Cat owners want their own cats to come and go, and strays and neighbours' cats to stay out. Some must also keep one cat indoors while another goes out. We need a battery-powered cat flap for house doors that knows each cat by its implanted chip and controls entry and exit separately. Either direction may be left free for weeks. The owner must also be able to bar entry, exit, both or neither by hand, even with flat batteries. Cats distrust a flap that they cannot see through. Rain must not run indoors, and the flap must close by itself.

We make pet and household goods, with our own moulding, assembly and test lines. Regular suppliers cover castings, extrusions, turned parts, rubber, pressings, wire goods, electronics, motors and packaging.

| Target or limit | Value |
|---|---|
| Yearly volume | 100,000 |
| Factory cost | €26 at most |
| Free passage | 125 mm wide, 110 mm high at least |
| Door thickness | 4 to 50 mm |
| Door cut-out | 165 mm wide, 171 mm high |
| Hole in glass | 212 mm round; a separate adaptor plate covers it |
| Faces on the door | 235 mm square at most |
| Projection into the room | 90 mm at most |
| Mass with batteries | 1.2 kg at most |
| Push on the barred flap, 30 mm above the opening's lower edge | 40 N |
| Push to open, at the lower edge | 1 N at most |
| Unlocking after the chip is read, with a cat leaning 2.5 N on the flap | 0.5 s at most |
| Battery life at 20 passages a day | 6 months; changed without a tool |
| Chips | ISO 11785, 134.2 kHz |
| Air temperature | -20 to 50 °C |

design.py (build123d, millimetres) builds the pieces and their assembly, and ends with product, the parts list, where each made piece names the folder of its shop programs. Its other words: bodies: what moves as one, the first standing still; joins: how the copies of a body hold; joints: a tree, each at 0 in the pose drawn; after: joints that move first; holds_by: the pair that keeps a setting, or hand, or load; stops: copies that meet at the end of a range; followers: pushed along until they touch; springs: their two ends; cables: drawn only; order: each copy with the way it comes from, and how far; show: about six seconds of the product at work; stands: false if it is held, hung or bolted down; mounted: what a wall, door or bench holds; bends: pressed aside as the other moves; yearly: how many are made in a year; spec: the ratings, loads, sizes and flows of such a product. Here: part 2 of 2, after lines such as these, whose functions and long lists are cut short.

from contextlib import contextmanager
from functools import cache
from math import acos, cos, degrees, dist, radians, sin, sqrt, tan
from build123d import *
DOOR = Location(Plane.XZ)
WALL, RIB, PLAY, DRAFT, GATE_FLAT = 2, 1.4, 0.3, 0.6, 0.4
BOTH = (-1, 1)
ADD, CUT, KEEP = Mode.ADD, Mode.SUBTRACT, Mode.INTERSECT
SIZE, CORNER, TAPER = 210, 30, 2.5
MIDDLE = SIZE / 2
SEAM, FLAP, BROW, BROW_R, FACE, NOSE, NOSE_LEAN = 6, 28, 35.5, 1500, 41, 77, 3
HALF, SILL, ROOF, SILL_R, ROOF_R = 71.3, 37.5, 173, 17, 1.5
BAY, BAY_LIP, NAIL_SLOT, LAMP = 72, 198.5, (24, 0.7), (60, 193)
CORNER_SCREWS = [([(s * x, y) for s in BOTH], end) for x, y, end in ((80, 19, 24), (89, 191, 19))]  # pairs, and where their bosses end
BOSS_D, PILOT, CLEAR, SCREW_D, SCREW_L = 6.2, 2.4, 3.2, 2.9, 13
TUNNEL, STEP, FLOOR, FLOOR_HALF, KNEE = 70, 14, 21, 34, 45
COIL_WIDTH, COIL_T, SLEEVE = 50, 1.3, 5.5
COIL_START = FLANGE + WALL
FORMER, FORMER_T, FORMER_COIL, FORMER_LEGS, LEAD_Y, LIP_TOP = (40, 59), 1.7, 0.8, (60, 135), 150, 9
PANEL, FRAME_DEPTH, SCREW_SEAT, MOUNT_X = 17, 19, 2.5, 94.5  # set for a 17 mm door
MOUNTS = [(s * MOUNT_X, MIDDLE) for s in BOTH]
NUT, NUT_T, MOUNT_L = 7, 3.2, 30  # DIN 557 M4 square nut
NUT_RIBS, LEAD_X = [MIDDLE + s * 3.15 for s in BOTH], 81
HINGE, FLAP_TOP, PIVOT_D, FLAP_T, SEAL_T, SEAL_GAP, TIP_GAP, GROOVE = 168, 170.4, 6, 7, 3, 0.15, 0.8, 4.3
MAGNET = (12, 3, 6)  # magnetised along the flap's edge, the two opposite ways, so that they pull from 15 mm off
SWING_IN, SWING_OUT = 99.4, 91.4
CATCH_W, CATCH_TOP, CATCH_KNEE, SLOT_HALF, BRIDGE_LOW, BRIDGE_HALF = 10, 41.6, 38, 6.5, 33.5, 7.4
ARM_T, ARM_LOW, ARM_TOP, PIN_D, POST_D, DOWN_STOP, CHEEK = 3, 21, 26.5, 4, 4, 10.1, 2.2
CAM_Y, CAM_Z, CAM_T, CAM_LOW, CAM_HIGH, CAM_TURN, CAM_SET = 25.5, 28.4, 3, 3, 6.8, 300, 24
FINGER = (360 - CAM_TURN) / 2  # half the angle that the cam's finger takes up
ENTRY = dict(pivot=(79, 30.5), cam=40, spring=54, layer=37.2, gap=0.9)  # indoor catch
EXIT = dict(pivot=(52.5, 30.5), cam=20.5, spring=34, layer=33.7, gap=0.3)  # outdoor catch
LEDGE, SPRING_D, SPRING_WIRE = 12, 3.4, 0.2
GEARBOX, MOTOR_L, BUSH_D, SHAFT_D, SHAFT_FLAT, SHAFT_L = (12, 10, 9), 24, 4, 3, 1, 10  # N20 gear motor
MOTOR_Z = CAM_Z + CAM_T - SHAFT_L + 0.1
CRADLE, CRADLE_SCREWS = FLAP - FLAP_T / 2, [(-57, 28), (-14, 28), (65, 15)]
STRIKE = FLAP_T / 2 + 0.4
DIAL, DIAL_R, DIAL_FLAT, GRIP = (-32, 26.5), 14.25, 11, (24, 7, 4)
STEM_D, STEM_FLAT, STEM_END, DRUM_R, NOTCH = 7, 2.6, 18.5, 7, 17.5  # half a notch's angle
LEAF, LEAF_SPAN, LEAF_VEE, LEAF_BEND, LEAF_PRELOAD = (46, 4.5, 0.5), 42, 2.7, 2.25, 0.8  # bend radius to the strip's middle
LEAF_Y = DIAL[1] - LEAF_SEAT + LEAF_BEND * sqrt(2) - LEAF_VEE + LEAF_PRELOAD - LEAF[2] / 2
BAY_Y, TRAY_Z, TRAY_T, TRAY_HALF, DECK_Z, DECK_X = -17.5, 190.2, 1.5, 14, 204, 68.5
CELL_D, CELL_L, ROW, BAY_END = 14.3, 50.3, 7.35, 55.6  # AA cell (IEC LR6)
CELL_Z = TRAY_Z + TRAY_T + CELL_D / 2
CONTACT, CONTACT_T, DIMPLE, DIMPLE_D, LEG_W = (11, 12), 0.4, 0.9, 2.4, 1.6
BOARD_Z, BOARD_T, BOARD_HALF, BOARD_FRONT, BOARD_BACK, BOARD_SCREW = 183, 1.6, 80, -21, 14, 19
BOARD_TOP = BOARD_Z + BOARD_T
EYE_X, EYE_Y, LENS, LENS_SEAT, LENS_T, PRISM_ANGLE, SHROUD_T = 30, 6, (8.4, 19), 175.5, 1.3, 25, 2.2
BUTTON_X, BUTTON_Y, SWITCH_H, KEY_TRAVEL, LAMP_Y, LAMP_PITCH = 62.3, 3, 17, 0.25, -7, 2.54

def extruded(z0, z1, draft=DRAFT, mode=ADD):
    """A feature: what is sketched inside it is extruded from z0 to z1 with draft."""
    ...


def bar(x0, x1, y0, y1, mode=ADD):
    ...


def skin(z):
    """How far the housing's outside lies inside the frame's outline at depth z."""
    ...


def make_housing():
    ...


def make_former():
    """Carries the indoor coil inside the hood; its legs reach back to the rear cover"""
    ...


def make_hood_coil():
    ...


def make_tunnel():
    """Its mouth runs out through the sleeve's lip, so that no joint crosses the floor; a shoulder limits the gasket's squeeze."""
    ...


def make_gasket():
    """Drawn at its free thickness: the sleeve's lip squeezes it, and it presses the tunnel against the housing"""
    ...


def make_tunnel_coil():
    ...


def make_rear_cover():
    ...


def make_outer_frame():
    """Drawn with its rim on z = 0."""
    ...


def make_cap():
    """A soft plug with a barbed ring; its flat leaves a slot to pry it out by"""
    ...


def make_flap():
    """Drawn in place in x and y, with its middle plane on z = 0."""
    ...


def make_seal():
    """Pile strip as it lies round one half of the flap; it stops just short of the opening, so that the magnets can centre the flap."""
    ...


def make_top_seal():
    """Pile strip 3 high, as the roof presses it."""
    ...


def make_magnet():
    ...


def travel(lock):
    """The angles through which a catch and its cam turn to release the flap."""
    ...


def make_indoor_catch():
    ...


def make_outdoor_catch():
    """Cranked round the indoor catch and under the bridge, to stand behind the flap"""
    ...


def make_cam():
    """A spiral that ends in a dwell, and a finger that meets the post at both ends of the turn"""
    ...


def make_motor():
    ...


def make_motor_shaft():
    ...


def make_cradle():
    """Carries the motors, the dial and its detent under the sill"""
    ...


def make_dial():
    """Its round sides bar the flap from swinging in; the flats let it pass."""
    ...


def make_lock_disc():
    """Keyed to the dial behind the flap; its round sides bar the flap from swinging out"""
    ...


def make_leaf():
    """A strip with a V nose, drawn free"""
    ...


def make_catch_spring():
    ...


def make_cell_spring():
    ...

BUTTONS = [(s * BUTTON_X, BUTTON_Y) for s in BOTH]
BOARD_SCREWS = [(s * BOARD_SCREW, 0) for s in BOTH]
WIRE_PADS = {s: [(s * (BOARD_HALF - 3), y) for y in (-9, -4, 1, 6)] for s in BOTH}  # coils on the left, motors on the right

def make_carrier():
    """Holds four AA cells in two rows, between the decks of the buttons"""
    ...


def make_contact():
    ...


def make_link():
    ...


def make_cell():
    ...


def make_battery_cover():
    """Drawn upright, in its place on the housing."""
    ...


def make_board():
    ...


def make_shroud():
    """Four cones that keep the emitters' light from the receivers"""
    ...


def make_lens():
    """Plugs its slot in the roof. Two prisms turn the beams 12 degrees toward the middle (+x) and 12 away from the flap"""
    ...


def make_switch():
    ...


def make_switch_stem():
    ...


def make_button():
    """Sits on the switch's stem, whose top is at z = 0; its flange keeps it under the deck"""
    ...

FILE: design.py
@cache
def make_lamp():
    """A 3 mm LED that looks along -y, on legs bent down to the board at z = 0."""
    high = LAMP[1] - BOARD_TOP
    with BuildPart() as p:
        for d, length in ((3, 5.2), (3.8, 1)):
            with BuildSketch(Plane.XZ.offset(2)), Locations((0, high)):
                Circle(d / 2)
            extrude(amount=length)
        fillet(p.faces().sort_by(Axis.Y)[0].edges(), 1.3)
        for s in BOTH:
            with BuildSketch(Plane.YZ.offset(s * LAMP_PITCH / 2)):
                bar(-0.25, 0.25, -BOARD_T - 1, high + 0.25)
                bar(-2.5, 0, high - 0.25, high + 0.25)
            extrude(amount=0.25, both=True)
    return p.part

def screw(d, length, head, high, point=0):
    with BuildPart() as p:
        with extruded(0, high, 0):
            Circle(head / 2)
        fillet(p.faces().sort_by(Axis.Z)[-1].edges(), high * 0.45)
        with extruded(0, point - length, 0):
            Circle(d / 2)
        if point:
            with extruded(point - length, -length, 26):
                Circle(d / 2)
        for turn in (0, 90):
            with extruded(high, high * 0.4, 0, CUT):
                Rectangle(d, d / 5, turn)
    return p.part


@cache
def make_screw():
    return screw(SCREW_D, SCREW_L, 5.5, 2.4, 2.3)


@cache
def make_mounting_screw():
    return screw(4, MOUNT_L, 8, 3.1)


@cache
def make_nut():
    with BuildPart() as p, extruded(0, NUT_T, 0):
        Rectangle(NUT, NUT)
        Circle(2, mode=CUT)
    return p.part


def world(x, y, z):
    """A point that is given as seen from the room."""
    return [x, -z, y]


def motor_lead(lock, side, k):
    x, pad, across, deep = lock["cam"] + side * 4.5, WIRE_PADS[1][k], LEAD_X + (k % 2 - 0.5) * 1.2, 8 + k // 2 * 1.5
    way = [(x + 1, 23, -6 - k), (46, 24, -6 - k), (58, 31, -1 - k), (74, 42, 4 + k), *[(across, y, deep) for y in (70, MIDDLE - 6, MIDDLE + 6, 140)], (79, 170, 22 - 3 * k)]
    return {"d": 1.1, "finish": "red plastic" if side > 0 else "black plastic", "through": [
        ["frame", world(x, CAM_Y, MOTOR_Z - MOTOR_L - 1.2), OUTSIDE], *[["frame", world(*p)] for p in way], ["frame", [pad[0], pad[1] + BAY_Y, BOARD_Z], ABOVE]]}


def coil_lead(k, *way):
    pad = WIRE_PADS[-1][k]
    return {"d": 1, "finish": "white plastic", "through": [*[["frame", world(*p)] for p in way], ["frame", [pad[0], pad[1] + BAY_Y, BOARD_Z], [0, 0, 1]]]}


def put(*copies, way=None, travel=60, **more):
    return {"put": list(copies), **({"from": way, "travel": travel} if way else {}), **more}


def copies(name, count):
    return [f"{name}-{k + 1}" for k in range(count)]


def made(folder, material="ABS", finish="white plastic", **more):
    return {"folder": folder, "material": material, "finish": finish, **more}


ROOM, OUTSIDE, ABOVE, BELOW = [0, -1, 0], [0, 1, 0], [0, 0, 1], [0, 0, -1]
LOCKS = {"entry": (ENTRY, "Indoor catch-1", 1), "exit": (EXIT, "Outdoor catch-1", 2)}
FALL = {"entry": 5.4, "exit": 7.4}  # degrees to the down stops
RELEASED = {f"{name} cam": round(travel(lock)[1]) for name, (lock, *_) in LOCKS.items()}
# The controller slows each motor before the cam's finger meets the post, and backs it off when the current rises
MOTOR = "gear motor N20, 6 V, 50:1, 270 rpm, 10 mN m rated, 43 mN m and 0.36 A at stall, suppressed by a varistor ring, 3 mm D shaft"
SWITCH = "tactile switch 6 x 6 x 17, 12 V 50 mA"

if __name__ == "__main__":
    bay, flap = Pos(0, BAY_Y), DOOR * Pos(0, 0, FLAP)
    mounts = [DOOR * Pos(*m) for m in MOUNTS]
    along_row = lambda s, x: bay * Pos(s * x, s * ROW, CELL_Z) * Rot(0, s * 90, 0)
    bay_end = lambda s, y: bay * Location(Plane((s * BAY_END, y, CELL_Z), (0, -s, 0), (-s, 0, 0)))
    plus = BAY_END - CONTACT_T - DIMPLE
    assembly = Compound(children=[
        DOOR * make_housing(),  # Housing-1
        DOOR * make_former(),  # Coil former-1
        DOOR * make_hood_coil(),  # Hood coil-1
        DOOR * make_tunnel(),  # Tunnel-1
        DOOR * make_tunnel_coil(),  # Tunnel coil-1
        DOOR * make_gasket(),  # Tunnel gasket-1
        DOOR * make_rear_cover(),  # Rear cover-1
        DOOR * Pos(0, 0, -PANEL) * make_outer_frame(),  # Outer frame-1
        *[m * Pos(0, 0, WALL) * make_nut() for m in mounts],  # Nut
        *[m * Pos(0, 0, -PANEL - SCREW_SEAT) * Rot(180, 0, 0) * make_mounting_screw() for m in mounts],  # Mounting screw
        *[m * Pos(0, 0, -PANEL - FRAME_DEPTH) * make_cap() for m in mounts],  # Screw cap
        flap * make_flap(),  # Flap-1
        *[flap * Rot(0, turn, 0) * make_seal() for turn in (0, 180)],  # Seal
        flap * make_top_seal(),  # Top seal-1
        flap * Pos(0, SILL + WALL + MAGNET[1] / 2, (MAGNET[2] - FLAP_T) / 2) * make_magnet(),  # Magnet-1
        flap * Pos(0, BRIDGE_LOW + MAGNET[1] / 2, MAGNET[2] / 2 - STRIKE + PLAY) * make_magnet(),  # Magnet-2
        DOOR * make_indoor_catch(),  # Indoor catch-1
        DOOR * make_outdoor_catch(),  # Outdoor catch-1
        *[Pos(lock["spring"], -lock["layer"], LEDGE) * make_catch_spring() for lock in (ENTRY, EXIT)],  # Catch spring
        DOOR * make_cradle(),  # Cradle-1
        *[DOOR * Pos(lock["cam"], CAM_Y, MOTOR_Z) * make_motor() for lock in (ENTRY, EXIT)],  # Motor
        *[DOOR * Pos(lock["cam"], CAM_Y, MOTOR_Z) * Rot(0, 0, CAM_SET + FINGER) * make_motor_shaft() for lock in (ENTRY, EXIT)],  # Motor shaft
        *[DOOR * Pos(lock["cam"], CAM_Y, CAM_Z) * Rot(0, 0, CAM_SET + FINGER) * make_cam() for lock in (ENTRY, EXIT)],  # Cam
        DOOR * Pos(*DIAL) * make_dial(),  # Dial-1
        DOOR * Pos(*DIAL) * make_lock_disc(),  # Lock disc-1
        Pos(DIAL[0], -CRADLE - WALL - 0.2 - LEAF[1] / 2, LEAF_Y) * make_leaf(),  # Detent leaf-1
        bay * make_carrier(),  # Battery carrier-1
        *[bay_end(1, r * ROW) * make_contact() for r in BOTH],  # Contact
        bay_end(-1, 0) * make_link(),  # Link contact-1
        *[along_row(s, CONTACT_T - BAY_END) * make_cell_spring() for s in BOTH],  # Cell spring
        *[along_row(s, plus - k * CELL_L) * make_cell() for s in BOTH for k in (1, 2)],  # Cell
        Location() * make_battery_cover(),  # Battery cover-1
        bay * Pos(0, 0, BOARD_Z) * make_board(),  # Board-1
        bay * Pos(0, 0, BOARD_Z) * make_shroud(),  # Sensor shroud-1
        *[Pos(s * EYE_X, -FLAP, LENS_SEAT) * Rot(0, 0, 90 + s * 90) * make_lens() for s in BOTH],  # Lens
        *[bay * Pos(*b, BOARD_TOP) * make_switch() for b in BUTTONS],  # Switch
        *[bay * Pos(*b, BOARD_TOP) * make_switch_stem() for b in BUTTONS],  # Switch stem
        *[bay * Pos(*b, BOARD_TOP + SWITCH_H) * make_button() for b in BUTTONS],  # Button
        bay * Pos(LAMP[0], LAMP_Y, BOARD_TOP) * make_lamp(),  # Lamp-1
        *[DOOR * Pos(*b, end - WALL) * Rot(180, 0, 0) * make_screw() for places, end in CORNER_SCREWS for b in places],  # Screw
        *[DOOR * Pos(*b, CRADLE) * Rot(180, 0, 0) * make_screw() for b in CRADLE_SCREWS],  # Screw
        DOOR * Pos(*DIAL, STEM_END - WALL) * Rot(180, 0, 0) * make_screw(),  # Screw-8
        *[bay * Pos(*b, BOARD_Z - SHROUD_T) * Rot(180, 0, 0) * make_screw() for b in BOARD_SCREWS],  # Screw
    ])

product = {
    "name": "Microchip cat flap",
    "yearly": 100000,
    "pieces": {
        "Housing": made("housing"),
        "Coil former": made("former"),
        "Tunnel": made("tunnel", "ASA"),
        "Rear cover": made("rear_cover", "ASA"),
        "Outer frame": made("outer_frame", "ASA"),
        "Screw cap": made("cap", "TPE"),
        "Flap": made("flap", "PC", "clear"),
        "Indoor catch": made("indoor_catch", "acetal (POM)", "#c4c0c0 plastic"),
        "Outdoor catch": made("outdoor_catch", "acetal (POM)", "#c4c0c0 plastic"),
        "Cam": made("cam", "PA6"),
        "Cradle": made("cradle"),
        "Dial": made("dial"),
        "Lock disc": made("lock_disc"),
        "Detent leaf": made("leaf", "stainless spring steel 301", "stainless steel", flexible=True),
        "Catch spring": made("catch_spring", "stainless steel 304", "stainless steel"),
        "Battery carrier": made("carrier"),
        "Battery cover": made("battery_cover"),
        "Contact": made("contact", "brass C260", "nickel"),
        "Link contact": made("link", "brass C260", "nickel"),
        "Cell spring": made("cell_spring", "spring steel", "nickel"),
        "Board": made("board", "FR4", "green plastic"),
        "Sensor shroud": made("shroud"),
        "Lens": made("lens", "PC", "clear"),
        "Button": made("button"),
        "Tunnel coil": {"bought": "self-bonding Litz wire 42 x 0.127, 38 turns", "material": "copper", "finish": "white plastic", "grams": 115},
        "Hood coil": {"bought": "self-bonding enamelled copper wire 0.5, 26 turns", "material": "copper", "finish": "copper", "grams": 31},
        "Seal": {"bought": "self-adhesive pile weatherstrip 3 x 4", "material": "felt", "finish": "#b4b4bc plastic", "grams": 1},
        "Top seal": {"bought": "self-adhesive pile weatherstrip 3 x 3", "material": "felt", "finish": "#58585c plastic", "grams": 0.5},
        "Tunnel gasket": {"bought": "self-adhesive closed-cell EPDM foam strip 2 x 3", "material": "foam", "finish": "dark grey plastic", "grams": 0.5},
        "Magnet": {"bought": "neodymium block magnet 12 x 6 x 3, N45, magnetised along its length, epoxy coated", "material": "neodymium", "finish": "dark grey paint", "grams": 1.6},
        "Motor": {"bought": MOTOR, "material": "steel", "finish": "zinc steel", "grams": 9},
        "Motor shaft": {"bought": MOTOR, "material": "stainless steel", "finish": "stainless steel", "grams": 0.9},
        "Switch": {"bought": SWITCH, "finish": "black plastic", "grams": 0.3},
        "Switch stem": {"bought": SWITCH, "finish": "black plastic", "grams": 0.2},
        "Lamp": {"bought": "LED 3 mm red, 2 V 5 mA, smoked lens", "finish": "#301414 plastic", "grams": 0.2},
        "Cell": {"bought": "CELL AA"},
        "Screw": {"bought": f"TAPPING {SCREW_D}x{SCREW_L}"},
        "Mounting screw": {"bought": f"ISO7045 M4x{MOUNT_L}"},
        "Nut": {"bought": "square nut DIN 557 M4", "material": "steel", "finish": "zinc steel", "grams": 1,
                "threads": [{"male": False, "d": 4, "pitch": 0.7, "from": [0, 0, 0], "to": [0, 0, NUT_T]}]},
    },
    # The outer frame is set once, at the door: it slides on the sleeve, with M4 screws of 30, 50 and 70 for doors of
    # 3 to 21, 12 to 41 and 32 to 60. Here it is part of the frame, at one setting
    "bodies": {
        "frame": ["Housing-1"],
        "flap": ["Flap-1", "Seal-1", "Seal-2", "Top seal-1", "Magnet-1"],
        "dial": ["Dial-1", "Lock disc-1", "Screw-8"],
        **{f"{name} catch": [catch] for name, (_, catch, k) in LOCKS.items()},
        **{f"{name} cam": [f"Cam-{k}", f"Motor shaft-{k}"] for name, (*_, k) in LOCKS.items()},
        **{f"button {k}": [f"Button-{k}", f"Switch stem-{k}"] for k in (1, 2)},
    },
    "joins": [
        ["Hood coil-1", "Coil former-1", "linked"], ["Tunnel coil-1", "Tunnel-1", "linked"],
        *[[part, "Flap-1", "glue"] for part in ("Seal-1", "Seal-2", "Top seal-1", "Magnet-1")], ["Magnet-2", "Housing-1", "glue"], ["Tunnel gasket-1", "Tunnel-1", "glue"],
        ["Battery cover-1", "Housing-1", "snap"], ["Lamp-1", "Board-1", "solder"],
        ["Cell spring-1", "Contact-1", "solder"], ["Cell spring-2", "Link contact-1", "solder"],
        *[[plate, "Board-1", "solder"] for plate in ("Contact-1", "Contact-2", "Link contact-1")],
        *[[f"Cam-{k}", f"Motor shaft-{k}", "press"] for k in (1, 2)], *[[f"Nut-{k}", "Rear cover-1", "press"] for k in (1, 2)],
        *[[f"Switch-{k}", "Board-1", "solder"] for k in (1, 2)],
        *[[f"Screw cap-{k}", "Outer frame-1", "press"] for k in (1, 2)],
    ],

    "joints": [
        {"name": "flap", "type": "hinge", "on": "frame", "moves": "flap", "at": world(0, HINGE, FLAP), "axis": [1, 0, 0], "range": [-SWING_IN, SWING_OUT], "after": RELEASED, "holds_by": "hand"},
        {"name": "dial", "type": "hinge", "on": "frame", "moves": "dial", "at": world(*DIAL, FLAP), "axis": OUTSIDE, "holds_by": ["Detent leaf-1", "Dial-1"]},
        *[{"name": f"{name} cam", "type": "hinge", "on": "frame", "moves": f"{name} cam", "at": world(lock["cam"], CAM_Y, CAM_Z), "axis": ROOM, "range": [0, RELEASED[f"{name} cam"]]} for name, (lock, *_) in LOCKS.items()],
        *[{"name": f"{name} catch", "type": "hinge", "on": "frame", "moves": f"{name} catch", "at": world(*lock["pivot"], lock["layer"]), "axis": ROOM, "range": [0, FALL[name]]} for name, (lock, *_) in LOCKS.items()],
        *[{"name": f"button {k + 1}", "type": "slide", "on": "frame", "moves": f"button {k + 1}", "at": [x, y + BAY_Y, DECK_Z], "axis": BELOW, "range": [0, KEY_TRAVEL]} for k, (x, y) in enumerate(BUTTONS)],
    ],
    "stops": [
        {"joint": "flap", "at": -SWING_IN, "between": ["Flap-1", "Housing-1"]}, {"joint": "flap", "at": SWING_OUT, "between": ["Flap-1", "Tunnel-1"]},
        *[{"joint": f"{name} cam", "at": at, "between": [f"Cam-{k}", catch]} for name, (_, catch, k) in LOCKS.items() for at in (0, RELEASED[f"{name} cam"])],
        *[{"joint": f"{name} catch", "at": at, "between": [catch, stop]} for (name, (_, catch, k)), under in zip(LOCKS.items(), ("Cradle-1", "Tunnel-1")) for at, stop in ((0, "Housing-1"), (FALL[name], under))],
    ],
    "followers": [{"joint": f"{name} catch", "between": [catch, f"Cam-{k}"], "toward": -1} for name, (_, catch, k) in LOCKS.items()],
    "springs": [{"copy": f"Catch spring-{k}", "from": ["frame", world(lock["spring"], LEDGE, lock["layer"])], "to": [f"{name} catch", world(lock["spring"], ARM_LOW, lock["layer"])]} for name, (lock, _, k) in LOCKS.items()],
    "bends": [["Detent leaf-1", "Dial-1"]],
    "cables": [
        *[motor_lead(lock, side, 2 * k + (side > 0)) for k, lock in enumerate((ENTRY, EXIT)) for side in BOTH],
        # The two coils are joined in series on the board, wound the same way round
        *[coil_lead(k, (2.2 + skin(FORMER[0]) + 0.6 - MIDDLE, y, FORMER[0] + 3), (-98, y, BROW), (-84, 172, 26 - 4 * k)) for k, y in enumerate((LEAD_Y + 1, LEAD_Y - 1))],
        coil_lead(2, (-HALF - 4, 160, COIL_START + COIL_WIDTH), (-HALF - 4.5, 160, 4), (-79, 174, 16)),
        coil_lead(3, (-HALF - 4.8, 164, COIL_START + 1), (-HALF - 4.8, 164, -STEP), (-HALF - 4.8, 164, 4), (-79, 174, 11)),
    ],
    "order": [
        put("Housing-1"),
        {"group": "hood antenna", "steps": [put("Coil former-1"), put("Hood coil-1", in_place="wound")]},
        put("@hood antenna", way=OUTSIDE),
        put("Magnet-2", way=OUTSIDE),
        put("Indoor catch-1", way=OUTSIDE, turn={"at": world(*ENTRY["pivot"], FACE), "axis": ROOM, "angle": 7}),
        {"group": "flap", "steps": [put("Flap-1"), put("Magnet-1", way=OUTSIDE, travel=10), put("Seal-1", "Seal-2", way=BELOW, travel=130), put("Top seal-1", way=ABOVE, travel=10)]},
        put("@flap", way=OUTSIDE),
        put("Outdoor catch-1", way=OUTSIDE),
        put("Catch spring-1", "Catch spring-2", way=OUTSIDE),
        {"group": "drive", "steps": [
            put("Cradle-1"), *[put(f"Motor-{k}", f"Motor shaft-{k}", way=OUTSIDE, travel=25) for k in (1, 2)],
            put("Cam-1", "Cam-2", way=ROOM, travel=10), put("Detent leaf-1", way=ROOM, travel=10),
            put("Dial-1", way=ROOM, travel=30), put("Lock disc-1", way=OUTSIDE, travel=20), put("Screw-8", way=OUTSIDE, travel=20)]},
        put("@drive", way=OUTSIDE),
        put("Screw-5", "Screw-6", "Screw-7", way=OUTSIDE),
        put("Lens-1", "Lens-2", way=OUTSIDE),
        {"group": "tunnel", "steps": [put("Tunnel-1"), put("Tunnel coil-1", in_place="wound"), put("Tunnel gasket-1", way=OUTSIDE, travel=10)]},
        put("@tunnel", way=OUTSIDE),
        *[{"group": f"minus contact {k}", "steps": [put(plate), put(f"Cell spring-{k}", way=[s, 0, 0], travel=10)]} for k, plate, s in ((1, "Contact-1", -1), (2, "Link contact-1", 1))],
        {"group": "reader", "steps": [
            put("Board-1"), *[put(f"Switch-{k}", f"Switch stem-{k}", way=ABOVE, travel=10) for k in (1, 2)], put("Lamp-1", way=ABOVE, travel=10),
            put("Button-1", "Button-2", way=ABOVE, travel=10), put("Battery carrier-1", way=ABOVE, travel=30), put("Sensor shroud-1", way=BELOW, travel=10),
            put("Screw-9", "Screw-10", way=BELOW, travel=15), put("Contact-2", way=ABOVE, travel=30),
            put("@minus contact 1", way=ABOVE, travel=30), put("@minus contact 2", way=ABOVE, travel=30)]},
        put("@reader", way=OUTSIDE),
        {"group": "back", "steps": [put("Rear cover-1"), put("Nut-1", "Nut-2", way=ROOM, travel=10)]},
        put("@back", way=OUTSIDE, travel=110),
        put(*copies("Screw", 4), way=OUTSIDE, travel=30),
        *[put(cell, path=[[0, -4.5, 4], [0, 0, 30]]) for cell in ("Cell-4", "Cell-3")],
        *[put(cell, way=ABOVE, travel=30) for cell in ("Cell-2", "Cell-1")],
        put("Battery cover-1", way=ABOVE, travel=20),
        put("Outer frame-1", way=OUTSIDE),
        put("Mounting screw-1", "Mounting screw-2", way=OUTSIDE),
        put("Screw cap-1", "Screw cap-2", way=OUTSIDE, travel=10),
    ],
    "show": [
        {"light": True, "seconds": 0.4},
        {"move": RELEASED, "seconds": 0.6},
        {"move": {"flap": -70}, "seconds": 1.1},
        {"move": {"flap": 45}, "seconds": 1.3},
        {"move": {"flap": 0}, "seconds": 0.7},
        {"move": {"entry cam": 0, "exit cam": 0}, "seconds": 0.6},
        {"move": {"dial": 270}, "seconds": 1.3},
    ],
    "stands": False,
    "mounted": ["Rear cover-1", "Outer frame-1"],
    "spec": {"size": [SIZE, 148, SIZE], "grams": 1000, "volts": 6, "use": "outdoor", "celsius": [-20, 50],
             # A cat that leans on the flap with 3 N drags 1.5 N on a catch's head
             "work": [{"drive": f"{name} cam", "by": "motor", "rated": 10, "out": f"{name} catch", "travel": round(travel(lock)[0], 1), "newtons": 1.5 * lock["pivot"][0]} for name, (lock, *_) in LOCKS.items()],
             "loads": [{"on": "Flap-1", "newtons": 50, "way": way, "at": world(0, 70, FLAP)} for way in (ROOM, OUTSIDE)]},
}
